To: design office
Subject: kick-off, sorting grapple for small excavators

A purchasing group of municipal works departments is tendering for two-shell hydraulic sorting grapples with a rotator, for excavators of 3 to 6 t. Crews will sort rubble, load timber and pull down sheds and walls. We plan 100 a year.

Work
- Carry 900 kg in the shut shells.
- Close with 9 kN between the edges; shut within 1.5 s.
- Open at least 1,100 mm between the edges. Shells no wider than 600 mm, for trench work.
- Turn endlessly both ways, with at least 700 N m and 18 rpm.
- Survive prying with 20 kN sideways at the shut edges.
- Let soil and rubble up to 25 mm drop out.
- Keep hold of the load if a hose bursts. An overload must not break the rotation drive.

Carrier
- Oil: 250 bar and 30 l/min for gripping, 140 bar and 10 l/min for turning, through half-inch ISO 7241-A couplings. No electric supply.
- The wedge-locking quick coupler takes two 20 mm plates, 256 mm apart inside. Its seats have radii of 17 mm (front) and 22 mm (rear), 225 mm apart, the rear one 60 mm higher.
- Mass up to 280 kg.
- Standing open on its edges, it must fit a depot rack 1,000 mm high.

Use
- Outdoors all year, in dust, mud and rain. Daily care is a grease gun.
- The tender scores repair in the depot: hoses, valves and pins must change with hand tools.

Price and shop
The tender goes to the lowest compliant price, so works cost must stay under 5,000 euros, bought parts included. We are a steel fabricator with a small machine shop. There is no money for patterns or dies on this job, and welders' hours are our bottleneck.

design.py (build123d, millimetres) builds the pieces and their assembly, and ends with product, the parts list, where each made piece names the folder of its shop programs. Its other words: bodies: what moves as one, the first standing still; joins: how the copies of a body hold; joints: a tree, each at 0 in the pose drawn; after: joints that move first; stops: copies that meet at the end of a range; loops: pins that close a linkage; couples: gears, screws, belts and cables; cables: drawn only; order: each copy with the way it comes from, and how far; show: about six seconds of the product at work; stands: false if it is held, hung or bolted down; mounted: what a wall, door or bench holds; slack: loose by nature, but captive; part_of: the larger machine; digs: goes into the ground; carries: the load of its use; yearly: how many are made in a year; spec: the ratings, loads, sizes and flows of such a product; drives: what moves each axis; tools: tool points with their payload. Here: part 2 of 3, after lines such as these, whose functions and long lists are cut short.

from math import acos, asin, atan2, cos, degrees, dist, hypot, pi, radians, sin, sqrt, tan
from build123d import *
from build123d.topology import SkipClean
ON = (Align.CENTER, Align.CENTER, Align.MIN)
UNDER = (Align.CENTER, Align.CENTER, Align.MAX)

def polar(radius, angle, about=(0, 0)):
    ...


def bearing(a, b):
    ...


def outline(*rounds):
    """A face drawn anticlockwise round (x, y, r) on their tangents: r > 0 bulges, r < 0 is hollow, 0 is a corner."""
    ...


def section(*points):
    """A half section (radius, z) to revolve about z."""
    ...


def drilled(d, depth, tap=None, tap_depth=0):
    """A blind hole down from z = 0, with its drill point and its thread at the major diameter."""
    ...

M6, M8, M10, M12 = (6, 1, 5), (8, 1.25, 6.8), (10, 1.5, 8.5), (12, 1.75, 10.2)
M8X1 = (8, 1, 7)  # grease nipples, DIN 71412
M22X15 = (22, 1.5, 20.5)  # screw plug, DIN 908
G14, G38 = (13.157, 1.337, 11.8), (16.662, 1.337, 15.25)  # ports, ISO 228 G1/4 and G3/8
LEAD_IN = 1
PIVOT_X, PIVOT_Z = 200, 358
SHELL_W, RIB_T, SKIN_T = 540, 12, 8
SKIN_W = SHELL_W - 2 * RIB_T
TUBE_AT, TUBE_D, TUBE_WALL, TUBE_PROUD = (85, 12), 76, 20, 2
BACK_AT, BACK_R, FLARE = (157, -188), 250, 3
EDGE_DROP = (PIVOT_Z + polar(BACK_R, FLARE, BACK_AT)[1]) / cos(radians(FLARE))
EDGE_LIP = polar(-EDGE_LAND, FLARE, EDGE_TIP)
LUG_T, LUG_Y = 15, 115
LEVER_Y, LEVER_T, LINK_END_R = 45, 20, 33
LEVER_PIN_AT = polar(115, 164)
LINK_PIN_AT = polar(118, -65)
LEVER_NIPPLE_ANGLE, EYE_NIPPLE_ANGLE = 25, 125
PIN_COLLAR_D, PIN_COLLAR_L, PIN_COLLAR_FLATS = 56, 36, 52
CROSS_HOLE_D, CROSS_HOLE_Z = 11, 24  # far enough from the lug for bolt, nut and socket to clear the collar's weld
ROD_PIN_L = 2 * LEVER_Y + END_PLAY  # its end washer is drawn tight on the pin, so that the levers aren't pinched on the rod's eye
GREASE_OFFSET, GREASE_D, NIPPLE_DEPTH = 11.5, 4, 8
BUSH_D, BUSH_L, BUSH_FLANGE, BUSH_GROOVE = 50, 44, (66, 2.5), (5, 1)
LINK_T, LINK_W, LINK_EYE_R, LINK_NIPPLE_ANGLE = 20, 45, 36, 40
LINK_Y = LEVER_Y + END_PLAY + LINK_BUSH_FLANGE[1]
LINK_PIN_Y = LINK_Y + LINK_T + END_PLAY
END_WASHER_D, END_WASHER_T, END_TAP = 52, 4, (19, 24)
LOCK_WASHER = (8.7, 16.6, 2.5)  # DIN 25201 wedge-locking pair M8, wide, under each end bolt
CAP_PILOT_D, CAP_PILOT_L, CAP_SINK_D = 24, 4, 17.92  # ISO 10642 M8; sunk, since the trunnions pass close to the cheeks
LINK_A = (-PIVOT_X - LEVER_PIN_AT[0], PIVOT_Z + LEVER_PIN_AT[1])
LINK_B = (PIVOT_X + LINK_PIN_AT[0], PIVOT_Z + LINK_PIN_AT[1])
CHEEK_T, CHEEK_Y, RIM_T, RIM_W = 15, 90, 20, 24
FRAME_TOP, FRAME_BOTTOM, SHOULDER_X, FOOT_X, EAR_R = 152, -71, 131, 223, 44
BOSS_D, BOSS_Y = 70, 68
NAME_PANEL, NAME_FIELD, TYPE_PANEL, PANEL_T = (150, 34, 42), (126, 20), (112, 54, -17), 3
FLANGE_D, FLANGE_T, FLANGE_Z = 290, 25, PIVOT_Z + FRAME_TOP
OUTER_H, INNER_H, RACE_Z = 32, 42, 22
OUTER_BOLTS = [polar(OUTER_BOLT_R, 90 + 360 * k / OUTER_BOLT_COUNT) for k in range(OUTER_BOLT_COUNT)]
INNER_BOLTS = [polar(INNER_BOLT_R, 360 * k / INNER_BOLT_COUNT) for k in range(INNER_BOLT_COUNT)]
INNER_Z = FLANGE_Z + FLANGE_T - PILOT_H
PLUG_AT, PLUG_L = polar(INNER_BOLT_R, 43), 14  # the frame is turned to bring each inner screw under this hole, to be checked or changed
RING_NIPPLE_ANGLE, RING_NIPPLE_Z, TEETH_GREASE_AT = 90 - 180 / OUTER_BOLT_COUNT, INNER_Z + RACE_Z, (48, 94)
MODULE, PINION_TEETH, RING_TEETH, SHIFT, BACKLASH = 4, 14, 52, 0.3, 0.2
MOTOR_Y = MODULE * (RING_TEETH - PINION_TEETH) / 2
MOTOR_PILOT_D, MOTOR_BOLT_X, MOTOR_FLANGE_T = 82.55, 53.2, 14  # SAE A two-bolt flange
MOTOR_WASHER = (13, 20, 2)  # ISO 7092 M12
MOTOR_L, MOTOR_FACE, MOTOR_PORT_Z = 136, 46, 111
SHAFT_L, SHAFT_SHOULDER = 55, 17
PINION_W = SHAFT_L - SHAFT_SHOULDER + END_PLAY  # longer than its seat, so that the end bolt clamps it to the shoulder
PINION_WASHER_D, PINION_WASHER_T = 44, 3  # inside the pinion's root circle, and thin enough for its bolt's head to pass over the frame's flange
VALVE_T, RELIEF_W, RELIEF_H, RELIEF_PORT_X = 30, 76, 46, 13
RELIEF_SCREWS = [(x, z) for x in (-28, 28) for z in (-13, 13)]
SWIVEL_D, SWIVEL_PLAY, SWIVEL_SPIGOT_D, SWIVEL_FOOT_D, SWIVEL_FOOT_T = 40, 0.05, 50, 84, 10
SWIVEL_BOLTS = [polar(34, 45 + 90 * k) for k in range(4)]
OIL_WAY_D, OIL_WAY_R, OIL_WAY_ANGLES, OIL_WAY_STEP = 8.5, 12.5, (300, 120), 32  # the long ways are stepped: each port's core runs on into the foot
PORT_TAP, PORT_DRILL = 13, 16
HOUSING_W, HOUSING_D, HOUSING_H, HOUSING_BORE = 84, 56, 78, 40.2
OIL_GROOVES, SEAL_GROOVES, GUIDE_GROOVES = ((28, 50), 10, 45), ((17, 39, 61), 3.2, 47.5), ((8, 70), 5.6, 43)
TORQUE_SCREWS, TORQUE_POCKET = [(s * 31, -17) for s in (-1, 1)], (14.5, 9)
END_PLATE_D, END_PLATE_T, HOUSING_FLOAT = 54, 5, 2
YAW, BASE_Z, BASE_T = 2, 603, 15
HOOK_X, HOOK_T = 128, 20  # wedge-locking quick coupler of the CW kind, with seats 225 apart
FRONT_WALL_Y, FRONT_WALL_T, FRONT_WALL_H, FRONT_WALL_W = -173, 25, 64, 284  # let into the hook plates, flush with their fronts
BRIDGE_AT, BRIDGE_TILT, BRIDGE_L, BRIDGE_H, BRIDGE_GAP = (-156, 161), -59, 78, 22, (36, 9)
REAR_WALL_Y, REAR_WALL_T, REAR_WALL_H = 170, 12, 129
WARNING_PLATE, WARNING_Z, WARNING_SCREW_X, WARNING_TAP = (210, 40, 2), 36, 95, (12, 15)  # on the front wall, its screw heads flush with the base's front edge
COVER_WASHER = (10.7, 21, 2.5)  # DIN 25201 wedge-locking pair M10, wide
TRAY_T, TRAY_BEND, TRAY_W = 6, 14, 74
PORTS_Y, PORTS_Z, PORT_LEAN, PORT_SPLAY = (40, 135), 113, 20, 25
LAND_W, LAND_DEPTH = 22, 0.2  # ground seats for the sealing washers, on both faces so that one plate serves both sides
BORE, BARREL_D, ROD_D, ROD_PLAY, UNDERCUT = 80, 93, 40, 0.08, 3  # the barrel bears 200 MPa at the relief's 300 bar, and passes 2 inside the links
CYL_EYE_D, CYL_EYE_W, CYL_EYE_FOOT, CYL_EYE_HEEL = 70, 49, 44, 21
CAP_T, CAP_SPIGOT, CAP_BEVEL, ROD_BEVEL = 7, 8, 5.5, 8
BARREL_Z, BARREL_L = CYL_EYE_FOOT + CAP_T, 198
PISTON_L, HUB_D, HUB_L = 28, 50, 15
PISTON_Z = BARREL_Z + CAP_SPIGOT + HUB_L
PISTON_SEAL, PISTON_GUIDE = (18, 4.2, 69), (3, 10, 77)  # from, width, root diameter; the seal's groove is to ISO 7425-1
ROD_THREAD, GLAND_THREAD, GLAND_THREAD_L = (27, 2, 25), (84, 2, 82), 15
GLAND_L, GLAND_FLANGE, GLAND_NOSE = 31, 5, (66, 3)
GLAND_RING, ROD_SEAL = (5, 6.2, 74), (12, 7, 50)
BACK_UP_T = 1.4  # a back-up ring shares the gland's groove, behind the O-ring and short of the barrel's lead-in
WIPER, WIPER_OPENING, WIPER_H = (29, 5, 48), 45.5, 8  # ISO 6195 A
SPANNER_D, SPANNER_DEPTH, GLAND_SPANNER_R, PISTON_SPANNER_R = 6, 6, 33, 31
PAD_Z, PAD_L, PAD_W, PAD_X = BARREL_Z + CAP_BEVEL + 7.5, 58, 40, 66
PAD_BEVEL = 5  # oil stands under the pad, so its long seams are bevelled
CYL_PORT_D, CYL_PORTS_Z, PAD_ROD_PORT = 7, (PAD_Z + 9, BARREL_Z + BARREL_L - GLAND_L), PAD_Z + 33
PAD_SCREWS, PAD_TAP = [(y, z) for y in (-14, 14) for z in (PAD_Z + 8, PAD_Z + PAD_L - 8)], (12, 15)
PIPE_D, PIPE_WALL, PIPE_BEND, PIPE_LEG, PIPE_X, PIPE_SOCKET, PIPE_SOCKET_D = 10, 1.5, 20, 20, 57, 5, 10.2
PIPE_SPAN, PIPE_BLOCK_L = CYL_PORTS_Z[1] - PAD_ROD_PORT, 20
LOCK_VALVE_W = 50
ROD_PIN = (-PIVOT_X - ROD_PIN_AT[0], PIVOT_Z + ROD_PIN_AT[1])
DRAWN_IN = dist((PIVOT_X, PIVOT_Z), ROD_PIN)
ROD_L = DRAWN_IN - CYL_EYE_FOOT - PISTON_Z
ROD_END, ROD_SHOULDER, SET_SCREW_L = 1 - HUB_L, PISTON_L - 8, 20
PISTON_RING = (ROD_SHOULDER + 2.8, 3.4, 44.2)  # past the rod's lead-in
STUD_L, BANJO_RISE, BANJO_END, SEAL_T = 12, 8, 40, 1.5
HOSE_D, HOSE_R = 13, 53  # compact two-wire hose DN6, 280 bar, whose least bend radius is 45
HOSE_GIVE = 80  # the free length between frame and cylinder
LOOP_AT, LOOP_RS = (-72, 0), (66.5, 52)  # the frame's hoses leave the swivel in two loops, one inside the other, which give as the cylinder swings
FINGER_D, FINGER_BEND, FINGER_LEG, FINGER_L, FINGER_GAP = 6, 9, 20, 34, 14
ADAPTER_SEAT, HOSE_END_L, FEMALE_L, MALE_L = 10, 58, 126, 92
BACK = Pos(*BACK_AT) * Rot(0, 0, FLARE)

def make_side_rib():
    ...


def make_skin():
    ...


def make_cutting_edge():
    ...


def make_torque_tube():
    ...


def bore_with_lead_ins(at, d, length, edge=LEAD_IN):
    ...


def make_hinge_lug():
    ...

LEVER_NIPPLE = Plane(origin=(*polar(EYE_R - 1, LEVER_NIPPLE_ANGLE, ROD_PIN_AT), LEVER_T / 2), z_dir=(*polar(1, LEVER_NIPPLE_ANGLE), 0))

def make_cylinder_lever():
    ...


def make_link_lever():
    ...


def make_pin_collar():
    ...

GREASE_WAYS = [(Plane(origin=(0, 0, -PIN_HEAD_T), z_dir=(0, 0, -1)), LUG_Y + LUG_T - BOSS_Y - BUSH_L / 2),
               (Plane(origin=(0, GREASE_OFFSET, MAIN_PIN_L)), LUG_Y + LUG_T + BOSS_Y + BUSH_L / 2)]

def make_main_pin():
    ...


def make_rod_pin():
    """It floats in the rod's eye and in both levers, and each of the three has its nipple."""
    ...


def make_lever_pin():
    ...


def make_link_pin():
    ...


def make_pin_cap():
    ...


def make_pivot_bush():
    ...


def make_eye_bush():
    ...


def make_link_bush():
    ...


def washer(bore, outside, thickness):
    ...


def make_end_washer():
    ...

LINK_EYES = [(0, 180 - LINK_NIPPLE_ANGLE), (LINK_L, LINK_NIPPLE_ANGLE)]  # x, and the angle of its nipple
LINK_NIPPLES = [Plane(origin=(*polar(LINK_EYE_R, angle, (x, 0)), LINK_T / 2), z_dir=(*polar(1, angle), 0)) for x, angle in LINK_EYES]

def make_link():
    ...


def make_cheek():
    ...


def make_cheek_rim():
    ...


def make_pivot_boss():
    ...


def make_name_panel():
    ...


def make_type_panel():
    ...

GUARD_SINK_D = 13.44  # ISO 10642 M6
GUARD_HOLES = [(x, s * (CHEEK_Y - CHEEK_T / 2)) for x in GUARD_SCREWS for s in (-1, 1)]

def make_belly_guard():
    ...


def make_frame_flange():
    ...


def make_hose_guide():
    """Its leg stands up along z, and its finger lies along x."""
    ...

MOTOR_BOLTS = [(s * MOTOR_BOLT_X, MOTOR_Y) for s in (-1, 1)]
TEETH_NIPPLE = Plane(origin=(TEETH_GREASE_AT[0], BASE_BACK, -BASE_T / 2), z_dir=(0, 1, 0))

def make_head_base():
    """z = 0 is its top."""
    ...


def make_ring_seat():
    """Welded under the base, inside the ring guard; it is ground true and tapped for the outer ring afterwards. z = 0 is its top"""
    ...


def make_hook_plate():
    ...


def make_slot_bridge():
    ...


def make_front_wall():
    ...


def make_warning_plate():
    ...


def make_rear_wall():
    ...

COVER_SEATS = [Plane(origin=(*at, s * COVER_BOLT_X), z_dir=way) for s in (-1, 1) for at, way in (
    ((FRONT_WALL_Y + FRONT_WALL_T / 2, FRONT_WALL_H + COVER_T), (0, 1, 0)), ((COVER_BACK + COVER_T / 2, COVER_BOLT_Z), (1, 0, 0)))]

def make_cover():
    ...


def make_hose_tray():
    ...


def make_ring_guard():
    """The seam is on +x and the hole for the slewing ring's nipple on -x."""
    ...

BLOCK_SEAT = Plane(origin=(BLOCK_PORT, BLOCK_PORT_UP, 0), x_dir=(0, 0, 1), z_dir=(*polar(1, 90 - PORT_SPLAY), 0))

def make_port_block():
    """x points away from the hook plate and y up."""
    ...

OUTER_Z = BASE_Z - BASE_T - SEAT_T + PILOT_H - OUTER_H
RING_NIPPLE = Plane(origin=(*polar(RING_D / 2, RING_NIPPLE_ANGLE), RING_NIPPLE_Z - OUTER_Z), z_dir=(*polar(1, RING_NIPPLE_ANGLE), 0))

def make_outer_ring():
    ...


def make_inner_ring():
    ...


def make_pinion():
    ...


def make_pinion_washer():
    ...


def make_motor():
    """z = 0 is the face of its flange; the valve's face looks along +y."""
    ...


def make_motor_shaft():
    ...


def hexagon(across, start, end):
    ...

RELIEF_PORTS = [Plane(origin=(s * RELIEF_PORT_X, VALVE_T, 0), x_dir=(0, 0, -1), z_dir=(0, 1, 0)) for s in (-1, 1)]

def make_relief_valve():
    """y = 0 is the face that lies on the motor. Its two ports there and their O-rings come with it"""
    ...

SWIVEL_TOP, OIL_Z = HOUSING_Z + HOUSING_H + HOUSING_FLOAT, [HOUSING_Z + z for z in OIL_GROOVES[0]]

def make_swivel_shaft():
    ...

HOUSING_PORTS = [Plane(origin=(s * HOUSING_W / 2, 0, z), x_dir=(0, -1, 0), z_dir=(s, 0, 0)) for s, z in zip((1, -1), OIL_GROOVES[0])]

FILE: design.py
HOUSING_WALL = (HOUSING_W - OIL_GROOVES[2]) / 2


def make_swivel_housing():
    with BuildPart() as housing:
        Box(HOUSING_W, HOUSING_D, HOUSING_H, align=ON)
        bore_with_lead_ins((0, 0), HOUSING_BORE, HOUSING_H)
        for heights, width, root in (OIL_GROOVES, SEAL_GROOVES, GUIDE_GROOVES):
            with Locations(*((0, 0, z) for z in heights)):
                Cylinder(root / 2, width, mode=Mode.SUBTRACT)
        with Locations(*TORQUE_SCREWS):
            Hole(TORQUE_POCKET[0] / 2, TORQUE_POCKET[1])
        with Locations(*HOUSING_PORTS):
            add(drilled(G14[2], PORT_DRILL, G14[0], PORT_TAP), mode=Mode.SUBTRACT)
            Hole(OIL_WAY_D / 2, HOUSING_WALL + 2)
    return housing.part


def make_swivel_plate():
    return washer(9, END_PLATE_D, END_PLATE_T)


# ---------------------------------------------------------------- cylinder
EYE_NIPPLE = Plane(origin=(*polar(CYL_EYE_D / 2, EYE_NIPPLE_ANGLE), CYL_EYE_W / 2), z_dir=(*polar(1, EYE_NIPPLE_ANGLE), 0))
EYE_WALL = (CYL_EYE_D - BUSH_D) / 2


def make_cylinder_eye():
    """Its foot is on +x."""
    with BuildPart() as eye:
        extrude(outline((CYL_EYE_FOOT, -CYL_EYE_HEEL, 0), (CYL_EYE_FOOT, CYL_EYE_HEEL, 0), (0, 0, CYL_EYE_D / 2)), CYL_EYE_W, dir=(0, 0, 1))
        bore_with_lead_ins((0, 0), BUSH_D, CYL_EYE_W)
        with Locations(EYE_NIPPLE):
            Hole(M8X1[0] / 2, EYE_WALL + 2)
    return eye.part


def make_cylinder_cap():
    r, spigot = BARREL_D / 2, BORE / 2 - 0.1
    with BuildPart() as cap:
        revolve(section((0, -CAP_T), (r, -CAP_T), (r, -CAP_BEVEL), (r - CAP_BEVEL, 0), (spigot, 0),
                        (spigot, CAP_SPIGOT - 0.5), (spigot - 0.5, CAP_SPIGOT), (0, CAP_SPIGOT)), Axis.Z)
    return cap.part


def make_barrel():
    r, thread, start = BARREL_D / 2, GLAND_THREAD[0] / 2, BARREL_L - GLAND_THREAD_L
    with BuildPart() as barrel:
        revolve(section((BORE / 2, 0), (r - CAP_BEVEL, 0), (r, CAP_BEVEL), (r, BARREL_L), (thread, BARREL_L), (thread, start),
                        (GLAND_THREAD[2] / 2, start), (BORE / 2, start - 3)), Axis.Z)
        with Locations(*(Plane(origin=(0, 0, z - BARREL_Z), z_dir=(1, 0, 0)) for z in CYL_PORTS_Z)):
            Cylinder(CYL_PORT_D / 2, BARREL_D, align=ON, mode=Mode.SUBTRACT)
    return barrel.part


def groove(sizes, other):
    start, width, root = sizes
    with Locations((0, 0, start)):
        add(washer(min(root, other), max(root, other), width), mode=Mode.SUBTRACT)


def make_rod():
    r, thread = (ROD_D - ROD_PLAY) / 2, ROD_THREAD[0] / 2
    with BuildPart() as rod:
        revolve(section((0, ROD_END), (thread - 1.5, ROD_END), (thread, ROD_END + 1.5), (thread, ROD_SHOULDER - UNDERCUT), (thread - 1.5, ROD_SHOULDER - UNDERCUT),
                        (thread - 1.5, ROD_SHOULDER), (r - LEAD_IN, ROD_SHOULDER), (r, ROD_SHOULDER + 2), (r, ROD_L - ROD_BEVEL), (r - ROD_BEVEL, ROD_L), (0, ROD_L)), Axis.Z)
    return rod.part


PISTON_SPANNER = [Plane(origin=(0, s * PISTON_SPANNER_R, 0), z_dir=(0, 0, -1)) for s in (-1, 1)]
# The screw that locks the piston lies under the guide ring, on the cap's side of both seals.
SET_SCREW_SEAT = Plane(origin=(PISTON_GUIDE[2] / 2, 0, PISTON_GUIDE[0] + PISTON_GUIDE[1] / 2), z_dir=(1, 0, 0))
SET_SCREW_WALL = (PISTON_GUIDE[2] - ROD_THREAD[0]) / 2
GLAND_SPANNER = [Plane(origin=(0, s * GLAND_SPANNER_R, GLAND_L + GLAND_FLANGE)) for s in (-1, 1)]


def spanner_holes(seats):
    with Locations(*seats):
        add(drilled(SPANNER_D, SPANNER_DEPTH), mode=Mode.SUBTRACT)


def make_piston():
    r, thread = BORE / 2 - 0.2, ROD_THREAD[0] / 2
    with BuildPart() as piston:
        revolve(section((thread, -HUB_L), (HUB_D / 2, -HUB_L), (HUB_D / 2, 0), (r - LEAD_IN, 0), (r, LEAD_IN), (r, PISTON_L - LEAD_IN), (r - LEAD_IN, PISTON_L),
                        (ROD_D / 2 + 0.5, PISTON_L), (ROD_D / 2, PISTON_L - 0.5), (ROD_D / 2, ROD_SHOULDER), (thread, ROD_SHOULDER)), Axis.Z)
        groove(PISTON_SEAL, BORE)
        groove(PISTON_GUIDE, BORE)
        groove(PISTON_RING, ROD_D - 1)
        spanner_holes(PISTON_SPANNER)
        with Locations(SET_SCREW_SEAT):
            Hole(M6[0] / 2, SET_SCREW_WALL + 1)
    return piston.part


def make_gland():
    """z = 0 is its inner end."""
    r, thread, nose, top = BORE / 2 - 0.05, GLAND_THREAD[0] / 2, GLAND_NOSE, GLAND_L + GLAND_FLANGE
    start = GLAND_L - GLAND_THREAD_L + 1
    with BuildPart() as gland:
        revolve(section((ROD_D / 2 + LEAD_IN, 0), (nose[0] / 2, 0), (nose[0] / 2, nose[1]), (r - 0.5, nose[1]), (r, nose[1] + 0.5), (r, start - 2), (thread, start),
                        (thread, GLAND_L - UNDERCUT), (thread - 1.5, GLAND_L - UNDERCUT), (thread - 1.5, GLAND_L), (BARREL_D / 2, GLAND_L), (BARREL_D / 2, top - LEAD_IN),
                        (BARREL_D / 2 - LEAD_IN, top), (WIPER_OPENING / 2, top), (WIPER_OPENING / 2, WIPER[0]), (ROD_D / 2, WIPER[0]), (ROD_D / 2, LEAD_IN)), Axis.Z)
        groove(GLAND_RING, BORE)
        groove(ROD_SEAL, ROD_D - 1)
        groove(WIPER, ROD_D - 1)
        spanner_holes(GLAND_SPANNER)
    return gland.part


def saddle_block(width, start, length, bevel=0):
    """A block on the barrel's +x side, with a saddle that fits the barrel and a weld bevel along each toe."""
    with BuildSketch(Plane.XY.offset(start)) as saddle:
        with Locations((PAD_X, 0)):
            Rectangle(PAD_X / 2, width, align=(Align.MAX, Align.CENTER))
        Circle(BARREL_D / 2, mode=Mode.SUBTRACT)
        if bevel:
            root = width / 2 - bevel
            with Locations(*((sqrt(BARREL_D**2 / 4 - root**2), s * (root + width / 2)) for s in (-1, 1))):
                RegularPolygon(width / 2, 4, mode=Mode.SUBTRACT)
    extrude(saddle.sketch, length, dir=(0, 0, 1))


def on_pad(y, z):
    return Plane(origin=(PAD_X, y, z), z_dir=(1, 0, 0))


def pipe_ways(z):
    seat = Plane(origin=(PIPE_X, PAD_W / 2, z), z_dir=(0, 1, 0))
    return [(seat, PIPE_SOCKET_D, PIPE_SOCKET), (seat, CYL_PORT_D, PAD_W / 2 + 4)]


# Oil ways (seat, diameter, depth); the first of the pad's goes on through the barrel's wall
PAD_WAYS = [(on_pad(0, CYL_PORTS_Z[0]), CYL_PORT_D, PAD_X - BORE / 2 + 2), *pipe_ways(PAD_ROD_PORT), (on_pad(0, PAD_ROD_PORT), CYL_PORT_D - 1, PAD_X - PIPE_X + 1)]
PIPE_BLOCK_WAYS = [*pipe_ways(CYL_PORTS_Z[1]), (Plane(origin=(BARREL_D / 2 - 1, 0, CYL_PORTS_Z[1]), z_dir=(-1, 0, 0)), CYL_PORT_D - 1, PIPE_X - BARREL_D / 2 + 2)]


def oil_ways(ways):
    for seat, d, depth in ways:
        with Locations(seat):
            add(drilled(d, depth), mode=Mode.SUBTRACT)


def make_valve_pad():
    with BuildPart() as pad:
        saddle_block(PAD_W, PAD_Z, PAD_L, PAD_BEVEL)
        oil_ways(PAD_WAYS)
        with Locations(*(on_pad(*at) for at in PAD_SCREWS)):
            add(drilled(M6[2], PAD_TAP[1], M6[0], PAD_TAP[0]), mode=Mode.SUBTRACT)
    return pad.part


def make_pipe_block():
    with BuildPart() as block:
        saddle_block(PAD_W, CYL_PORTS_Z[1] - PIPE_BLOCK_L / 2, PIPE_BLOCK_L)
        oil_ways(PIPE_BLOCK_WAYS)
    return block.part


def make_feed_pipe():
    """Its legs lie along y, from y = 0."""
    out = PIPE_LEG + PIPE_BEND
    with BuildPart() as pipe:
        with BuildLine(Plane.YZ):
            FilletPolyline((0, 0), (out, 0), (out, PIPE_SPAN), (0, PIPE_SPAN), radius=PIPE_BEND)
        with BuildSketch(Plane.XZ):
            Circle(PIPE_D / 2)
            Circle(PIPE_D / 2 - PIPE_WALL, mode=Mode.SUBTRACT)
        sweep()
    return pipe.part


LOCK_PORTS = [Plane(origin=(PAD_X + VALVE_T / 2, s * LOCK_VALVE_W / 2, PAD_Z + PAD_L / 2), x_dir=(sin(radians(15)), 0, cos(radians(15))), z_dir=(0, s, 0)) for s in (-1, 1)]
PAD_PORTS = (CYL_PORTS_Z[0], PAD_ROD_PORT)


def make_holding_valve():
    with BuildPart() as valve:
        with Locations((PAD_X, 0, PAD_Z)):
            Box(VALVE_T, LOCK_VALVE_W, PAD_L, align=(Align.MIN, Align.CENTER, Align.MIN))
        with BuildSketch(Plane.XY.offset(PAD_Z - 5)), Locations((PAD_X + VALVE_T / 2, 0)):
            RegularPolygon(9.5, 6, major_radius=False)
        extrude(amount=PAD_L + 10)
        with Locations(*LOCK_PORTS):
            Hole(G14[0] / 2, PORT_TAP)
        with Locations(*(on_pad(*at) for at in PAD_SCREWS)):
            Cylinder(3.3, VALVE_T, align=ON, mode=Mode.SUBTRACT)
        with Locations(*(on_pad(0, z) for z in PAD_PORTS)):
            Cylinder(6.7, 1.6, align=ON, mode=Mode.SUBTRACT)
            Cylinder(CYL_PORT_D / 2, 8, align=ON, mode=Mode.SUBTRACT)
    return valve.part


# ---------------------------------------------------------------- bought fittings, seals and screws
def o_ring(bore, cord):
    with BuildPart() as ring:
        Torus((bore + cord) / 2, cord / 2)
    return ring.part


def make_grease_nipple():
    with BuildPart() as nipple:
        hexagon(9, 0, 3)
        revolve(section((0, -5.5), (4, -5.5), (4, 1), (3, 3), (2.3, 6), (3.25, 7.5), (3.25, 8.5), (2, 10), (0, 10)), Axis.Z)
    return nipple.part


def make_wiper():
    """z = 0 is the floor of its groove; its lip stands out of the gland."""
    lip, (_, width, root) = ROD_D / 2 - 0.5, WIPER
    with BuildPart() as wiper:
        revolve(section((lip, 0.2), (root / 2, 0.2), (root / 2, width - 0.2), (WIPER_OPENING / 2 - 0.3, width - 0.2), (lip + 1, WIPER_H), (lip, WIPER_H)), Axis.Z)
    return wiper.part


def make_screw_plug():
    """DIN 908 M22 x 1.5"""
    with BuildPart() as plug:
        Cylinder(13.5, 4, align=ON)
        Cylinder(M22X15[0] / 2, PLUG_L, align=UNDER)
        with BuildSketch(Plane.XY.offset(4)):
            RegularPolygon(5, 6, major_radius=False)
        extrude(amount=-7.5, mode=Mode.SUBTRACT)
    return plug.part


def make_hose_banjo():
    """Its bolt screws in along -z and its hose leaves along +x."""
    with BuildPart() as banjo:
        Cylinder(10.5, 2 * BANJO_RISE, align=ON)
        Cylinder(9, 2 * BANJO_RISE + SEAL_T, align=ON)
        hexagon(19, 2 * BANJO_RISE + SEAL_T, 2 * BANJO_RISE + SEAL_T + 7)
        Cylinder(G14[0] / 2, STUD_L, align=UNDER)
        with Locations(Plane(origin=(0, 0, BANJO_RISE), z_dir=(1, 0, 0))):
            Cylinder(5.5, BANJO_END, align=ON)
            with Locations((0, 0, BANJO_END)):
                Cylinder(BANJO_RISE, 22, align=UNDER)
            Cylinder(3, BANJO_END, align=ON, mode=Mode.SUBTRACT)
        with Locations((0, 0, BANJO_RISE + 4)):
            Cylinder(3.5, BANJO_RISE + 4 + STUD_L, align=UNDER, mode=Mode.SUBTRACT)
    return banjo.part


def make_adapter():
    with BuildPart() as adapter:
        hexagon(22, 0, 8)
        with Locations((0, 0, -STUD_L)):
            Cylinder(G38[0] / 2, 2 * STUD_L + ADAPTER_SEAT, align=ON)
        Hole(5)
    return adapter.part


def make_hose_end():
    with BuildPart() as end:
        hexagon(24, 0, 18)
        revolve(section((0, 17), (8, 17), (8, 23), (10.5, 24), (11.5, 26), (11.5, HOSE_END_L - 1), (10.5, HOSE_END_L), (0, HOSE_END_L)), Axis.Z)
        Cylinder(G38[0] / 2, STUD_L, align=ON, mode=Mode.SUBTRACT)
        Hole(5)
    return end.part


def make_female_coupling():
    """ISO 7241-A, half inch; z = 0 is where the hose enters."""
    with BuildPart() as coupling:
        revolve(section((0, 0), (10.5, 0), (10.5, 22), (8, 23), (8, 70), (17, 72), (17, 90), (19.5, 92), (19.5, 98), (18, 99), (18, 112), (20, 113), (20, FEMALE_L - 4),
                        (16, FEMALE_L - 3), (16, FEMALE_L), (12.5, FEMALE_L), (12.5, FEMALE_L - 22), (4, FEMALE_L - 22), (4, FEMALE_L - 16), (0, FEMALE_L - 16)), Axis.Z)
        for flats in ((24, 26, 41), (27, 44, 53), (30, 55, 73)):
            hexagon(*flats)
    return coupling.part


def make_male_coupling():
    """ISO 7241-A, half inch; z = 0 is where the hose enters."""
    with BuildPart() as coupling:
        revolve(section((0, 0), (9, 0), (9, 20), (6.5, 21), (6.5, 60), (13, 62), (13, 72), (11.5, 74), (11.5, 78), (13.5, 80), (13.5, 84), (12, 85), (12, MALE_L - 1),
                        (11, MALE_L), (8, MALE_L), (8, MALE_L - 4), (3, MALE_L - 4), (3, MALE_L - 1), (0, MALE_L - 1)), Axis.Z)
        for flats in ((19, 23, 36), (22, 39, 46), (27, 48, 63)):
            hexagon(*flats)
    return coupling.part


def socket_screw(d, length):
    """ISO 4762"""
    head, key = {6: (10, 5), 8: (13, 6), 10: (16, 8), 12: (18, 10)}[d]
    with BuildPart() as screw:
        Cylinder(head / 2, d, align=ON)
        chamfer(screw.edges().group_by(Axis.Z)[-1], d / 12)
        Cylinder(d / 2, length, align=UNDER)
        with BuildSketch(Plane.XY.offset(d)):
            RegularPolygon(key / 2, 6, major_radius=False)
        extrude(amount=-0.55 * d, mode=Mode.SUBTRACT)
    return screw.part


def hexagon_bolt(d, length):
    """ISO 4017"""
    across, high = {8: (13, 5.3), 10: (16, 6.4)}[d]
    with BuildPart() as bolt:
        hexagon(across, 0, high)
        revolve(section((0, 0), (across, 0), (across / 2, high), (0, high)), Axis.Z, mode=Mode.INTERSECT)
        Cylinder(d / 2, length, align=UNDER)
    return bolt.part


def sunk_screw(d, length):
    """ISO 10642"""
    head, key = {6: (GUARD_SINK_D, 4), 8: (CAP_SINK_D, 5)}[d]
    with BuildPart() as screw:
        revolve(section((0, -length), (d / 2, -length), (d / 2, (d - head) / 2), (head / 2, 0), (0, 0)), Axis.Z)
        with BuildSketch():
            RegularPolygon(key / 2, 6, major_radius=False)
        extrude(amount=-0.4 * d, mode=Mode.SUBTRACT)
    return screw.part


def make_set_screw():
    """ISO 4026 M6x20"""
    with BuildPart() as screw:
        Cylinder(M6[0] / 2, SET_SCREW_L, align=UNDER)
        chamfer(screw.edges().group_by(Axis.Z)[0], 0.6)
        with BuildSketch():
            RegularPolygon(1.5, 6, major_radius=False)
        extrude(amount=-3.5, mode=Mode.SUBTRACT)
    return screw.part


def make_lock_nut():
    """ISO 7040 M10"""
    with BuildPart() as nut:
        hexagon(16, 0, 8.4)
        Cylinder(7.5, 11.4, align=ON)
        Hole(M10[0] / 2)
    return nut.part


# ---------------------------------------------------------------- places
UPRIGHT, FLIP, ABOUT = Rot(90, 0, 0), Rot(180, 0, 0), Rot(0, 0, 180)
RIGHT = Pos(PIVOT_X, 0, PIVOT_Z) * UPRIGHT  # its z points to the front
LEFT = ABOUT * RIGHT  # its z points to the back
SHELLS = (LEFT, RIGHT)
FRAME = Pos(0, 0, PIVOT_Z) * UPRIGHT
SIDES = (FRAME, ABOUT * FRAME)
HEAD = Rot(0, 0, YAW) * Pos(0, 0, BASE_Z)
ACROSS = HEAD * Location(Plane.YZ)  # x to the back, y up, z to the right
WARNING = HEAD * Pos(0, FRONT_WALL_Y, WARNING_Z) * UPRIGHT  # its z points to the front
MOTOR = HEAD * Pos(0, MOTOR_Y, 0)
SHAFT = MOTOR * Rot(0, 0, 90 - YAW * RING_TEETH / PINION_TEETH)
RELIEF = MOTOR * Pos(0, MOTOR_FACE, MOTOR_PORT_Z)
SWIVEL = Pos(0, 0, FLANGE_Z + FLANGE_T)
CYLINDER = Pos(PIVOT_X, 0, PIVOT_Z) * Rot(0, 90 - bearing((PIVOT_X, PIVOT_Z), ROD_PIN), 0)
PISTON = CYLINDER * Pos(0, 0, PISTON_Z)
GLAND = CYLINDER * Pos(0, 0, BARREL_Z + BARREL_L - GLAND_L)
EYES = [CYLINDER * Location(Plane(origin=(0, -s * CYL_EYE_W / 2, z), x_dir=(0, 0, s), z_dir=(0, s, 0))) for s, z in ((1, 0), (-1, DRAWN_IN))]
LINKS = [Pos(LINK_A[0], y, LINK_A[1]) * UPRIGHT * Rot(0, 0, bearing(LINK_A, LINK_B)) for y in (-LINK_Y, LINK_Y + LINK_T)]
PINS = [Pos(x, -y, z) * Rot(-90, 0, 0) * Rot(0, 0, turn) for x, y, z, turn in (
    (-PIVOT_X, LUG_Y + LUG_T, PIVOT_Z, -45), (PIVOT_X, LUG_Y + LUG_T, PIVOT_Z, -135), (ROD_PIN[0], LEVER_Y, ROD_PIN[1], -45))]
COLLARS = [pin * Pos(0, 0, 2 * (LUG_Y + LUG_T)) for pin in PINS[:2]]
TRUNNIONS, LINK_ENDS = ([shell * Pos(*at) * way for way in (Location(), FLIP)] for shell, at in ((LEFT, LEVER_PIN_AT), (RIGHT, LINK_PIN_AT)))
PIN_CAPS = [at * Pos(0, 0, LINK_PIN_Y) for at in TRUNNIONS]
PINION = SHAFT * Pos(0, 0, -SHAFT_SHOULDER - PINION_W)
END_WASHERS = [*(at * Pos(0, 0, LINK_PIN_Y) for at in LINK_ENDS), PINS[2] * Pos(0, 0, ROD_PIN_L)]
END_BOLT_SEATS = [*(at * Pos(0, 0, END_WASHER_T) for at in END_WASHERS), PINION * FLIP * Pos(0, 0, PINION_WASHER_T), SWIVEL * Pos(0, 0, SWIVEL_TOP + END_PLATE_T)]
BLOCKS = [HEAD * Location(Plane(origin=(s * (HOOK_X + HOOK_T), y, PORTS_Z), x_dir=(s, 0, 0), z_dir=(0, -s * cos(radians(PORT_LEAN)), s * sin(radians(PORT_LEAN)))))
          for y in PORTS_Y for s in (-1, 1)]
SEALED = Pos(0, 0, SEAL_T)
ADAPTERS = [block * Location(BLOCK_SEAT) * SEALED for block in BLOCKS]
HEAD_BANJOS = [HEAD * Location(Plane(origin=(s * (HOOK_X + LAND_DEPTH), y, PORTS_Z), x_dir=(0, *polar(1, angle)), z_dir=(-s, 0, 0))) * SEALED
               for y, angle in zip(PORTS_Y, (207, 270)) for s in (-1, 1)]
LOOP_STARTS = [polar(OIL_WAY_R, angle) for angle in OIL_WAY_ANGLES]
LOOP_HEADINGS = [bearing(LOOP_AT, at) - degrees(acos(r / dist(LOOP_AT, at))) - 90 for at, r in zip(LOOP_STARTS, LOOP_RS)]
SWIVEL_BANJOS = [Location(Plane(origin=(*at, FLANGE_Z), x_dir=(*polar(1, heading), 0), z_dir=(0, 0, -1))) * SEALED for at, heading in zip(LOOP_STARTS, LOOP_HEADINGS)]
LOCK_BANJOS, HOUSING_BANJOS, RELIEF_BANJOS = ([at * Location(port) * SEALED for port in ports] for at, ports in ((CYLINDER, LOCK_PORTS), (HEAD, HOUSING_PORTS), (RELIEF, RELIEF_PORTS)))
BANJOS = HEAD_BANJOS + SWIVEL_BANJOS + LOCK_BANJOS + HOUSING_BANJOS + RELIEF_BANJOS
# The free couplings, as they lie over the shells: where the hose enters, and where it points
COUPLINGS = [Location(Plane(origin=at, z_dir=way)) for at, way in (
    ((-217, -70, 438), (1, -125, -16)), ((246, -174, 417), (-114, -42, -34)), ((-244, -160, 412), (18, -72, -39)), ((192, -152, 392), (-74, -38, -44)))]


def pair(place, y, thickness):
    """Two plates of that thickness, their inner faces y to each side of the middle."""
    return [place * Pos(0, 0, z) for z in (y, -y - thickness)]


if __name__ == "__main__":
    hook_plate, tray, bridge, block = make_hook_plate(), make_hose_tray(), make_slot_bridge(), make_port_block()
    cheek, rim, boss = make_cheek(), make_cheek_rim(), make_pivot_boss()
    rib, skin, edge, tube, lug = make_side_rib(), make_skin(), make_cutting_edge(), make_torque_tube(), make_hinge_lug()
    cylinder_lever, link_lever, collar, link = make_cylinder_lever(), make_link_lever(), make_pin_collar(), make_link()
    main_pin, lever_pin, pin_cap, end_washer = make_main_pin(), make_lever_pin(), make_pin_cap(), make_end_washer()
    pivot_bush, eye_bush, link_bush, eye = make_pivot_bush(), make_eye_bush(), make_link_bush(), make_cylinder_eye()
    nipple, banjo, adapter, hose_end = make_grease_nipple(), make_hose_banjo(), make_adapter(), make_hose_end()
    female, male, port_ring = make_female_coupling(), make_male_coupling(), o_ring(9, 2)
    seal_w, guide_w = SEAL_GROOVES[1] - 0.5, GUIDE_GROOVES[1] - 0.2
    swivel_seal, swivel_guide = washer(SWIVEL_D - 1.2, SEAL_GROOVES[2], seal_w), washer(SWIVEL_D, GUIDE_GROOVES[2], guide_w)
    stud_washer, adapter_washer, motor_washer, cover_washer = washer(14, 18, SEAL_T), washer(17, 21, SEAL_T), washer(*MOTOR_WASHER), washer(*COVER_WASHER)
    outer_screw, inner_screw, motor_screw = socket_screw(10, 45), socket_screw(10, 55), socket_screw(12, 30)
    foot_screw, torque_screw, valve_screw, warning_screw = socket_screw(8, 25), socket_screw(8, 12), socket_screw(6, 40), socket_screw(6, 12)
    guard_screw, cap_screw, lock_washer = sunk_screw(6, 20), sunk_screw(8, 25), washer(*LOCK_WASHER)
    end_bolt, cover_bolt, cross_bolt, lock_nut = hexagon_bolt(8, 20), hexagon_bolt(10, 20), hexagon_bolt(10, 70), make_lock_nut()
    belly = Pos(0, 0, PIVOT_Z + FRAME_BOTTOM) * FLIP
    bridge_at = ACROSS * Pos(*BRIDGE_AT) * Rot(0, 0, BRIDGE_TILT)
    assembly = Compound(children=[
        HEAD * make_head_base(),  # Head base-1
        HEAD * Pos(0, 0, -BASE_T) * make_ring_seat(),  # Ring seat-1
        HEAD * Pos(*PLUG_AT) * make_screw_plug(),  # Screw plug-1
        *[at * hook_plate for at in pair(ACROSS, HOOK_X, HOOK_T)],  # Hook plate
        HEAD * Pos(0, FRONT_WALL_Y + FRONT_WALL_T) * UPRIGHT * make_front_wall(),  # Front wall-1
        HEAD * Pos(0, REAR_WALL_Y + REAR_WALL_T) * UPRIGHT * make_rear_wall(),  # Rear wall-1
        *[at * tray for at in pair(ACROSS, HOOK_X + HOOK_T, TRAY_W)],  # Hose tray
        *[bridge_at * Pos(0, s * HOOK_T / 2, s * (HOOK_X + HOOK_T)) * Rot(s * 90, 0, 0) * bridge for s in (1, -1)],  # Slot bridge
        *[at * block for at in BLOCKS],  # Port block
        HEAD * Pos(0, 0, -BASE_T) * Rot(0, 0, RING_NIPPLE_ANGLE + 180) * make_ring_guard(),  # Ring guard-1
        ACROSS * make_cover(),  # Cover-1
        *[ACROSS * Location(at) * cover_washer for at in COVER_SEATS],  # Cover washer
        *[ACROSS * Location(at) * Pos(0, 0, COVER_WASHER[2]) * cover_bolt for at in COVER_SEATS],  # Cover bolt
        WARNING * make_warning_plate(),  # Warning plate-1
        *[WARNING * Pos(s * WARNING_SCREW_X, 0, WARNING_PLATE[2]) * warning_screw for s in (-1, 1)],  # Warning screw
        HEAD * Pos(0, 0, OUTER_Z - BASE_Z) * make_outer_ring(),  # Outer ring-1
        Pos(0, 0, INNER_Z) * make_inner_ring(),  # Inner ring-1
        *[HEAD * Pos(*at, OUTER_Z - BASE_Z) * FLIP * outer_screw for at in OUTER_BOLTS],  # Outer ring screw
        *[Pos(*at, INNER_Z + INNER_H) * inner_screw for at in INNER_BOLTS],  # Inner ring screw
        MOTOR * make_motor(),  # Motor-1
        SHAFT * make_motor_shaft(),  # Motor shaft-1
        PINION * make_pinion(),  # Pinion-1
        PINION * FLIP * make_pinion_washer(),  # Pinion washer-1
        *[HEAD * Pos(*at, MOTOR_FLANGE_T) * motor_washer for at in MOTOR_BOLTS],  # Motor washer
        *[HEAD * Pos(*at, MOTOR_FLANGE_T + MOTOR_WASHER[2]) * motor_screw for at in MOTOR_BOLTS],  # Motor screw
        RELIEF * make_relief_valve(),  # Relief valve-1
        *[RELIEF * Pos(x, VALVE_T, z) * Rot(-90, 0, 0) * valve_screw for x, z in RELIEF_SCREWS],  # Valve screw
        SWIVEL * make_swivel_shaft(),  # Swivel shaft-1
        *[SWIVEL * Pos(*at, SWIVEL_FOOT_T) * foot_screw for at in SWIVEL_BOLTS],  # Swivel screw
        HEAD * make_swivel_housing(),  # Swivel housing-1
        *[HEAD * Pos(0, 0, z - seal_w / 2) * swivel_seal for z in SEAL_GROOVES[0]],  # Swivel seal

        *[HEAD * Pos(0, 0, z - guide_w / 2) * swivel_guide for z in GUIDE_GROOVES[0]],  # Swivel guide
        *[HEAD * Pos(*at) * torque_screw for at in TORQUE_SCREWS],  # Torque screw
        SWIVEL * Pos(0, 0, SWIVEL_TOP) * make_swivel_plate(),  # Swivel plate-1
        Pos(0, 0, FLANGE_Z) * make_frame_flange(),  # Frame flange-1
        Pos(-(FLANGE_D + FINGER_D) / 2, 0, FLANGE_Z - FINGER_GAP - FINGER_D / 2) * make_hose_guide(),  # Hose guide-1
        *[at * Pos(0, 0, CHEEK_Y - CHEEK_T) * cheek for at in SIDES],  # Cheek
        *[at * Pos(0, 0, CHEEK_Y) * rim for at in SIDES],  # Cheek rim
        *[at * boss for shell in SHELLS for at in pair(shell, BOSS_Y, BUSH_L)],  # Pivot boss
        FRAME * Pos(0, NAME_PANEL[2], CHEEK_Y) * make_name_panel(),  # Name panel-1
        FRAME * Pos(0, TYPE_PANEL[2], CHEEK_Y) * make_type_panel(),  # Type panel-1
        belly * make_belly_guard(),  # Belly guard-1
        *[belly * Pos(*at) * guard_screw for at in GUARD_HOLES],  # Guard screw
        *[at * tube for at in (shell * Pos(*TUBE_AT) for shell in SHELLS)],  # Torque tube
        *[shell * BACK * skin for shell in SHELLS],  # Skin
        *[shell * BACK * Location(Plane(origin=(BACK_R, -EDGE_DROP, 0), x_dir=(0, 0, 1), z_dir=(-1, 0, 0))) * edge for shell in SHELLS],  # Cutting edge
        *[at * rib for shell in SHELLS for at in pair(shell, SKIN_W / 2, RIB_T)],  # Side rib
        *[at * lug for shell in SHELLS for at in pair(shell, LUG_Y, LUG_T)],  # Hinge lug
        *[at * cylinder_lever for at in pair(LEFT, LEVER_Y - LEVER_T, LEVER_T)],  # Cylinder lever
        *[at * link_lever for at in pair(RIGHT, LEVER_Y - LEVER_T, LEVER_T)],  # Link lever
        *[at * collar for at in COLLARS],  # Pin collar
        *[at * main_pin for at in PINS[:2]],  # Main pin
        PINS[2] * make_rod_pin(),  # Rod pin-1
        *[at * Pos(PIN_COLLAR_FLATS / 2, 0, CROSS_HOLE_Z) * Rot(0, 90, 0) * cross_bolt for at in COLLARS],  # Cross bolt
        *[at * Pos(-PIN_COLLAR_FLATS / 2, 0, CROSS_HOLE_Z) * Rot(0, -90, 0) * lock_nut for at in COLLARS],  # Lock nut
        *[shell * way * Pos(0, 0, BOSS_Y) * pivot_bush for shell in SHELLS for way in (Location(), FLIP)],  # Pivot bush
        *[at * Pos(0, 0, (CYL_EYE_W - BUSH_L) / 2) * Rot(0, 0, EYE_NIPPLE_ANGLE) * eye_bush for at in EYES],  # Eye bush
        *[at * link for at in LINKS],  # Link
        *[at * Pos(x, 0) * Rot(0, 0, angle) * way * link_bush for at, way in zip(LINKS, (Pos(0, 0, LINK_T) * FLIP, Location())) for x, angle in LINK_EYES],  # Link bush
        *[at * Pos(0, 0, LEVER_Y - LEVER_T) * lever_pin for at in TRUNNIONS],  # Lever pin
        *[at * pin_cap for at in PIN_CAPS],  # Pin cap
        *[at * Pos(0, 0, END_WASHER_T) * cap_screw for at in PIN_CAPS],  # Cap screw
        LINK_ENDS[0] * make_link_pin(),  # Link pin-1
        *[at * end_washer for at in END_WASHERS],  # End washer
        *[at * lock_washer for at in END_BOLT_SEATS],  # Lock washer
        *[at * Pos(0, 0, LOCK_WASHER[2]) * end_bolt for at in END_BOLT_SEATS],  # End bolt
        *[at * eye for at in EYES],  # Cylinder eye
        CYLINDER * Pos(0, 0, BARREL_Z) * make_cylinder_cap(),  # Cylinder cap-1
        CYLINDER * Pos(0, 0, BARREL_Z) * make_barrel(),  # Barrel-1
        CYLINDER * make_valve_pad(),  # Valve pad-1
        CYLINDER * make_pipe_block(),  # Pipe block-1
        CYLINDER * Pos(PIPE_X, PAD_W / 2 - PIPE_SOCKET, PAD_ROD_PORT) * make_feed_pipe(),  # Feed pipe-1
        CYLINDER * make_holding_valve(),  # Holding valve-1
        *[CYLINDER * Location(on_pad(*at)) * Pos(0, 0, VALVE_T) * valve_screw for at in PAD_SCREWS],  # Valve screw
        *[CYLINDER * Location(on_pad(0, z)) * Pos(0, 0, 0.8) * port_ring for z in PAD_PORTS],  # Port ring
        PISTON * make_rod(),  # Rod-1
        PISTON * make_piston(),  # Piston-1
        PISTON * Location(SET_SCREW_SEAT) * Pos(0, 0, SET_SCREW_L - SET_SCREW_WALL) * make_set_screw(),  # Set screw-1
        PISTON * Pos(0, 0, PISTON_SEAL[0] + 0.3) * washer(PISTON_SEAL[2], BORE + 1.4, PISTON_SEAL[1] - 0.6),  # Piston seal-1
        PISTON * Pos(0, 0, PISTON_GUIDE[0] + 0.1) * washer(PISTON_GUIDE[2], BORE - 0.1, PISTON_GUIDE[1] - 0.2),  # Guide ring-1
        PISTON * Pos(0, 0, PISTON_RING[0] + PISTON_RING[1] / 2) * o_ring(39.4, 2.62),  # Piston ring-1
        GLAND * make_gland(),  # Gland-1
        GLAND * Pos(0, 0, GLAND_RING[0] + (GLAND_RING[1] - BACK_UP_T) / 2) * o_ring(GLAND_RING[2], 3.53),  # Gland ring-1
        GLAND * Pos(0, 0, GLAND_RING[0] + GLAND_RING[1] - BACK_UP_T) * washer(GLAND_RING[2], BORE, BACK_UP_T),  # Back-up ring-1
        GLAND * Pos(0, 0, ROD_SEAL[0] + 0.45) * washer(ROD_D - 1.4, ROD_SEAL[2], ROD_SEAL[1] - 0.9),  # Rod seal-1
        GLAND * Pos(0, 0, WIPER[0]) * make_wiper(),  # Wiper-1
        *[at * Location(seat) * nipple for at in PINS[:2] for seat, _ in GREASE_WAYS],  # Grease nipple
        *[at * Location(LEVER_NIPPLE) * nipple for at in pair(LEFT, LEVER_Y - LEVER_T, LEVER_T)],  # Grease nipple
        *[at * Location(EYE_NIPPLE) * nipple for at in EYES],  # Grease nipple
        HEAD * Pos(0, 0, OUTER_Z - BASE_Z) * Location(RING_NIPPLE) * nipple,  # Grease nipple-9
        HEAD * Location(TEETH_NIPPLE) * nipple,  # Grease nipple-10
        *[at * Location(seat) * nipple for at in LINKS for seat in LINK_NIPPLES],  # Grease nipple
        *[at * adapter for at in ADAPTERS],  # Adapter
        *[at * Pos(0, 0, ADAPTER_SEAT) * hose_end for at in ADAPTERS],  # Hose end
        *[at * banjo for at in BANJOS],  # Hose banjo
        *[at * FLIP * stud_washer for at in BANJOS],  # Stud washer
        *[at * FLIP * adapter_washer for at in ADAPTERS],  # Adapter washer
        *[at * female for at in COUPLINGS[:2]],  # Female coupling
        *[at * male for at in COUPLINGS[2:]],  # Male coupling
    ])


# ---------------------------------------------------------------- product
def copies(name, *numbers):
    return [f"{name}-{n}" for n in numbers]


def every(name, count):
    return copies(name, *range(1, count + 1))


def spot(place, *at):
    return [round(v, 3) for v in (place * Pos(*at)).position]


def aim(place, *way):
    return [round(v, 6) for v in (place * Pos(*way)).position - place.position]


def put(names, way=None, travel=60):
    names = [names] if isinstance(names, str) else names
    return {"put": names, "from": list(way), "travel": travel} if way else {"put": names}


def each(names, places, travel=60, way=(0, 0, 1)):
    """One step a copy, each coming along its own axis."""
    return [put(name, aim(place, *way), travel) for name, place in zip(names, places)]


def thread(size, place, length, male=False):
    """A thread that runs from a seat down along its -z."""
    place = Location(place) if isinstance(place, Plane) else place
    return {"male": male, "d": size[0], "pitch": size[1], "from": spot(place, 0, 0, 0), "to": spot(place, 0, 0, -length)}


def made(name, material, finish, **more):
    return {name: {"folder": name.lower().replace(" ", "_"), "material": material, "finish": finish, **more}}


def bought(name, what, finish=None, material=None, **more):
    return {name: {"bought": what, **({"finish": finish} if finish else {}), **({"material": material} if material else {}), **more}}


def hose(d, start, end, first=(), second=()):
    """start, end: (body, place, point, way); first, second: the points on the way that go with each."""
    ends = [[body, spot(place, *at), aim(place, *way)] for body, place, at, way in (start, end)]
    line = [Vector(p) for p in (ends[0][1], *first, *second, ends[1][1])]
    ways = [((b - a).normalized() + (c - b).normalized()).normalized() for a, b, c in zip(line, line[1:], line[2:])]
    bodies = [start[0]] * len(first) + [end[0]] * len(second)
    return {"d": d, "finish": "black rubber", "through": [ends[0], *([body, list(p), list(w)] for body, p, w in zip(bodies, line[1:], ways)), ends[1]]}


def laid_hose(start, end, corners=(), radius=HOSE_R):
    """An inner hose from banjo to banjo, in straight runs and bends of one radius.

    start, end: (body, banjo, how far from its ferrule the nearest corner lies); corners: those between these two."""
    (first, a, lead_a), (last, b, lead_b) = start, end
    on_axis = lambda banjo, lead: spot(banjo, BANJO_END + lead, 0, BANJO_RISE)
    line = [Vector(p) for p in (on_axis(a, 0), on_axis(a, lead_a), *corners, on_axis(b, lead_b), on_axis(b, 0))]
    through = [(first, line[0], Vector(aim(a, 1, 0, 0)))]
    for before, corner, after in zip(line, line[1:], line[2:]):
        body, come, go = last if after is line[-1] else first, (corner - before).normalized(), (after - corner).normalized()
        half = radians(come.get_angle(go)) / 2
        middle = corner + (go - come).normalized() * radius * (1 / cos(half) - 1)
        bend = [(corner - come * radius * tan(half), come), (middle, (come + go).normalized()), (corner + go * radius * tan(half), go)]
        through += [(body, at, way) for at, way in bend if min((at - through[-1][1]).length, (at - line[-1]).length) > HOSE_D / 2]
    through.append((last, line[-1], Vector(aim(b, -1, 0, 0))))
    k = sum(body == first for body, _, _ in through)
    while first != last and (through[k][1] - through[k - 1][1]).length < HOSE_GIVE:
        del through[k - 1:k + 1]
        k -= 1
    return {"d": HOSE_D, "finish": "black rubber", "through": [[body, [round(v, 2) for v in at], [round(v, 4) for v in way]] for body, at, way in through]}


def wire_guard(cable):
    radius, through, side, quarter = (cable["d"] + COIL_WIRE) / 2, [], Vector(0, 1, 0), 0
    for (_, a, way_a), (body, b, way_b) in zip(cable["through"], cable["through"][1:]):
        reach = dist(a, b) / 3
        span = Edge.make_bezier(a, Vector(a) + Vector(way_a) * reach, Vector(b) - Vector(way_b) * reach, b)
        count = round(4 * span.length / COIL_PITCH)
        for k in range(count):
            along = span % (k / count)
            side = (side - along * side.dot(along)).normalized()
            out = side * cos(quarter * pi / 2) + along.cross(side) * sin(quarter * pi / 2)
            way = (along.cross(out) * 2 * pi * radius + along * COIL_PITCH).normalized()
            through.append([body, [round(v, 1) for v in span @ (k / count) + out * radius], [round(v, 2) for v in way]])
            quarter += 1
    return {"d": COIL_WIRE, "finish": "steel", "through": through[2:]}


S235, S355, WEAR, CRMO = "mild steel S235", "structural steel S355", "wear steel 450 HB", "alloy steel 42CrMo4"
CASE, IRON, BRONZE = "case-hardening steel 16MnCr5", "ductile iron", "phosphor bronze"
GREY, GREEN, BLACK, ZINC = "#454d4b paint", "#4f9f76 paint", "black paint", "zinc steel"
UP, DOWN, FRONT, REAR = (0, 0, 1), (0, 0, -1), (0, -1, 0), (0, 1, 0)
HERE = Location()
ALONG, ASTERN, OUTWARD = aim(CYLINDER, 0, 0, 1), aim(CYLINDER, 0, 0, -1), aim(CYLINDER, 1, 0, 0)
GRIP_BAR, GRIP_RELIEF_BAR, GRIP_FLOW = 250, 300, 30  # bar, l/min
TURN_BAR, TURN_RELIEF_BAR, TURN_FLOW, MOTOR_CC, TURN_EFFICIENCY = 140, 160, 10, 125, 0.77
PISTON_AREA, RATIO = pi * BORE**2 / 4, RING_TEETH / PINION_TEETH
TORQUE_PER_BAR = MOTOR_CC / (20 * pi) * RATIO * TURN_EFFICIENCY
GRIP_PUSH = int(GRIP_BAR / 10 * PISTON_AREA / 1000) * 1000
# The payload is carried in the shut shells; the push gives 9.9 kN between their edges before friction.
PAYLOAD, CLOSING_FORCE, SHUT_DEPTH = 900, 9000, round(sqrt(hypot(*EDGE_LIP) ** 2 - PIVOT_X**2))
SLEWING_RING = "four-point ball slewing ring bearing 344 x 42, sealed, tilting moment 28 kN m, inner gear module 4, 52 teeth"
ORBITAL_MOTOR = "hydraulic orbital motor 125 cm3, 175 bar, needle bearings for 14 kN side load, SAE A flange, SAE 6B splined shaft"

# Hook plates, levers and links want high-strength plate, and are cut from the same 450 HB plate as the shells.
pieces = {
    **made("Head base", S355, GREY), **made("Ring seat", S355, GREY), **made("Hook plate", WEAR, GREY), **made("Front wall", S355, GREY), **made("Rear wall", S355, GREY),
    **made("Hose tray", S235, GREY), **made("Slot bridge", S355, GREY), **made("Port block", S355, GREY), **made("Ring guard", S235, GREY), **made("Cover", S235, GREY),
    **made("Pinion", CASE, "blackened steel"), **made("Swivel shaft", CRMO, "chrome"), **made("Swivel housing", IRON, "blackened steel"),
    **made("Swivel plate", S235, ZINC), **made("Pinion washer", S355, ZINC),
    **made("Frame flange", S355, GREY), **made("Cheek", S355, GREY), **made("Cheek rim", S355, GREY), **made("Pivot boss", S355, GREY),
    **made("Name panel", S235, GREY), **made("Type panel", S235, GREY), **made("Belly guard", WEAR, GREY),
    **made("Torque tube", S355, GREEN), **made("Skin", WEAR, GREEN), **made("Cutting edge", WEAR, GREEN), **made("Side rib", WEAR, GREEN),
    **made("Hinge lug", S355, GREEN), **made("Cylinder lever", WEAR, GREEN), **made("Link lever", WEAR, GREEN), **made("Pin collar", S355, GREEN),
    **made("Main pin", CRMO, "blackened steel"), **made("Rod pin", CRMO, "blackened steel"), **made("Lever pin", CRMO, "steel"), **made("Link pin", CRMO, "blackened steel"),
    **made("Pivot bush", BRONZE, "bronze"), **made("Eye bush", BRONZE, "bronze"), **made("Link bush", CASE, "blackened steel"),
    **made("Pin cap", S355, ZINC), **made("End washer", S235, ZINC), **made("Link", WEAR, GREY),
    **made("Cylinder eye", S355, GREY), **made("Cylinder cap", S355, GREY), **made("Valve pad", S355, GREY), **made("Pipe block", S355, GREY), **made("Feed pipe", S355, GREY),
    **made("Barrel", S355, GREY, threads=[thread(GLAND_THREAD, Pos(0, 0, BARREL_L), GLAND_THREAD_L)]),
    **made("Gland", IRON, "blackened steel", threads=[thread(GLAND_THREAD, Pos(0, 0, GLAND_L - UNDERCUT), GLAND_THREAD_L - UNDERCUT - 1, True)]),
    **made("Rod", S355, "chrome", threads=[thread(ROD_THREAD, Pos(0, 0, ROD_SHOULDER - UNDERCUT), ROD_SHOULDER - UNDERCUT - ROD_END, True)]),
    **made("Piston", IRON, "blackened steel", threads=[thread(ROD_THREAD, Pos(0, 0, ROD_SHOULDER), ROD_SHOULDER + HUB_L),
                                                       thread(M6, SET_SCREW_SEAT, SET_SCREW_WALL)]),
    **made("Hose guide", S235, GREY),
    **bought("Outer ring", SLEWING_RING, "blackened steel", CRMO, grams=6700, threads=[thread(M8X1, RING_NIPPLE, NIPPLE_DEPTH)]),
    **bought("Inner ring", SLEWING_RING, "blackened steel", CRMO, grams=8400),
    **bought("Motor", ORBITAL_MOTOR, BLACK, "cast iron", grams=5500,
             threads=[thread(M6, Plane(origin=(x, MOTOR_FACE, MOTOR_PORT_Z + z), z_dir=REAR), 14) for x, z in RELIEF_SCREWS]),
    **bought("Motor shaft", ORBITAL_MOTOR, "steel", CRMO, grams=500, threads=[thread(M8, Pos(0, 0, -SHAFT_L) * FLIP, END_TAP[0])]),
    **bought("Relief valve", "twin cross-over relief valve 160 bar, flanged, G1/4", ZINC, S355, grams=800, threads=[thread(G14, at, PORT_TAP) for at in RELIEF_PORTS]),
    **bought("Holding valve", "over-centre load-holding valve 350 bar with its relief set to 300 bar, closed-centre type, 40 l/min, flanged, G1/4", ZINC, S355, grams=650, threads=[thread(G14, at, PORT_TAP) for at in LOCK_PORTS]),
    **bought("Swivel seal", "rotary swivel seal 40x47.5x3.2, 300 bar, PTFE glide ring on an NBR energiser", "black rubber", "rubber NBR"),
    **bought("Swivel guide", "PTFE guide tape 5.4x1.5, 128 long", "#8a6a40 plastic", "PTFE", flexible=True),
    **bought("Gland ring", "O-ring 74x3.53 NBR 90", "black rubber", "rubber NBR"),
    **bought("Back-up ring", "PTFE back-up ring 74x80x1.4, scarf cut", "white plastic", "PTFE", flexible=True),
    **bought("Piston ring", "O-ring 39.4x2.62 NBR 90", "black rubber", "rubber NBR"), **bought("Port ring", "O-ring 9x2 NBR 90", "black rubber", "rubber NBR"),
    **bought("Piston seal", "piston seal ISO 7425-1 80x69x4.2, 400 bar, PTFE glide ring on an NBR energiser", "black rubber", "rubber NBR"),
    **bought("Rod seal", "rod seal 40x50x6, polyurethane U-cup, 400 bar", "black rubber", "TPU"),
    **bought("Wiper", "rod wiper seal ISO 6195 A 40x48 NBR", "black rubber", "rubber NBR"),
    **bought("Guide ring", "PTFE guide tape 9.8x1.5, 245 long", "#8a6a40 plastic", "PTFE", flexible=True),
    **bought("Grease nipple", "grease nipple DIN 71412 A M8x1", ZINC, S235, threads=[thread(M8X1, HERE, 5.5, True)]),
    **bought("Adapter", "hydraulic adapter G3/8 x G3/8", ZINC, S355,
             threads=[thread(G38, HERE, STUD_L, True), thread(G38, Pos(0, 0, ADAPTER_SEAT + STUD_L), STUD_L, True)]),
    **bought("Hose end", "crimp hose fitting with swivel nut G3/8", ZINC, S355, threads=[thread(G38, Pos(0, 0, STUD_L), STUD_L)]),
    **bought("Hose banjo", "crimp hose fitting, banjo with hollow bolt G1/4", ZINC, S355, threads=[thread(G14, HERE, STUD_L, True)]),
    **bought("Screw plug", "screw plug DIN 908 M22x1.5", ZINC, S235, threads=[thread(M22X15, HERE, PLUG_L, True)]),
    **bought("Stud washer", "copper sealing washer DIN 7603 A 14x18", "copper", "copper"),
    **bought("Adapter washer", "copper sealing washer DIN 7603 A 17x21", "copper", "copper"),
    **bought("Female coupling", "quick coupling socket ISO 7241-A 1/2, 250 bar, with crimp tail", ZINC, S355, grams=480),
    **bought("Male coupling", "quick coupling plug ISO 7241-A 1/2, 250 bar, with crimp tail", ZINC, S355, grams=220),
    **bought("Outer ring screw", "ISO4762 M10x45"), **bought("Inner ring screw", "ISO4762 M10x55"), **bought("Motor screw", "ISO4762 M12x30"),
    **bought("Motor washer", "small washer ISO 7092 M12", ZINC, S235),
    **bought("Cover washer", "wedge lock washer pair DIN 25201 M10, 10.7x21x2.5, zinc flake", ZINC, "steel C45"),
    **bought("Lock washer", "wedge lock washer pair DIN 25201 M8, 8.7x16.6x2.5, zinc flake", ZINC, "steel C45"),
    **bought("Swivel screw", "ISO4762 M8x25"), **bought("Torque screw", "ISO4762 M8x12"), **bought("Valve screw", "ISO4762 M6x40"),
    **bought("Guard screw", "ISO10642 M6x20"), **bought("Cap screw", "ISO10642 M8x25"), **bought("End bolt", "ISO4017 M8x20"), **bought("Cover bolt", "ISO4017 M10x20"),
    **bought("Cross bolt", "ISO4017 M10x70"), **bought("Lock nut", "ISO7040 M10"), **bought("Set screw", "ISO4026 M6x20"),
    **bought("Warning plate", "engraved steel warning plate 210x40x2, black on yellow: LOAD CAN TURN BY ITSELF - KEEP OUT OF ITS REACH UNTIL IT IS SET DOWN", "#f2c200 paint", S235),
    **bought("Warning screw", "ISO4762 M6x12"),
}


def shell_plates(n):
    two = (2 * n - 1, 2 * n)
    return f"Torque tube-{n}", f"Skin-{n}", f"Cutting edge-{n}", copies("Side rib", *two), copies("Hinge lug", *two), every(("Cylinder lever", "Link lever")[n - 1], 2)


def shell_welds(n):
    tube, skin, edge, ribs, lugs, levers = shell_plates(n)
    return [(tube, skin), (skin, edge), *((a, b) for a in ribs for b in (tube, skin, edge)), *((a, b) for a in lugs + levers for b in (tube, skin))]


def shell_steps(n):
    tube, skin, edge, ribs, lugs, levers = shell_plates(n)
    shell, levers = SHELLS[n - 1], ["@lever 1", "@lever 2"] if n == 1 else levers
    sides = [aim(shell, 0, 0, s) for s in (1, -1)]
    return [put(tube), put(skin, aim(shell * BACK, 1, 1, 0), 300), put(edge, aim(shell * BACK, 0, -1, 0)),
            *(put(name, way, 300) for plates in (levers, lugs, ribs) for name, way in zip(plates, sides)), put(f"Pin collar-{n}", REAR)]


def shell_body(n):
    tube, skin, edge, ribs, lugs, levers = shell_plates(n)
    two = (2 * n - 1, 2 * n)
    return [tube, skin, edge, *ribs, *lugs, *levers, *(f"{name}-{n}" for name in ("Main pin", "Pin collar", "Cross bolt", "Lock nut")),
            *copies("Grease nipple", *two)]
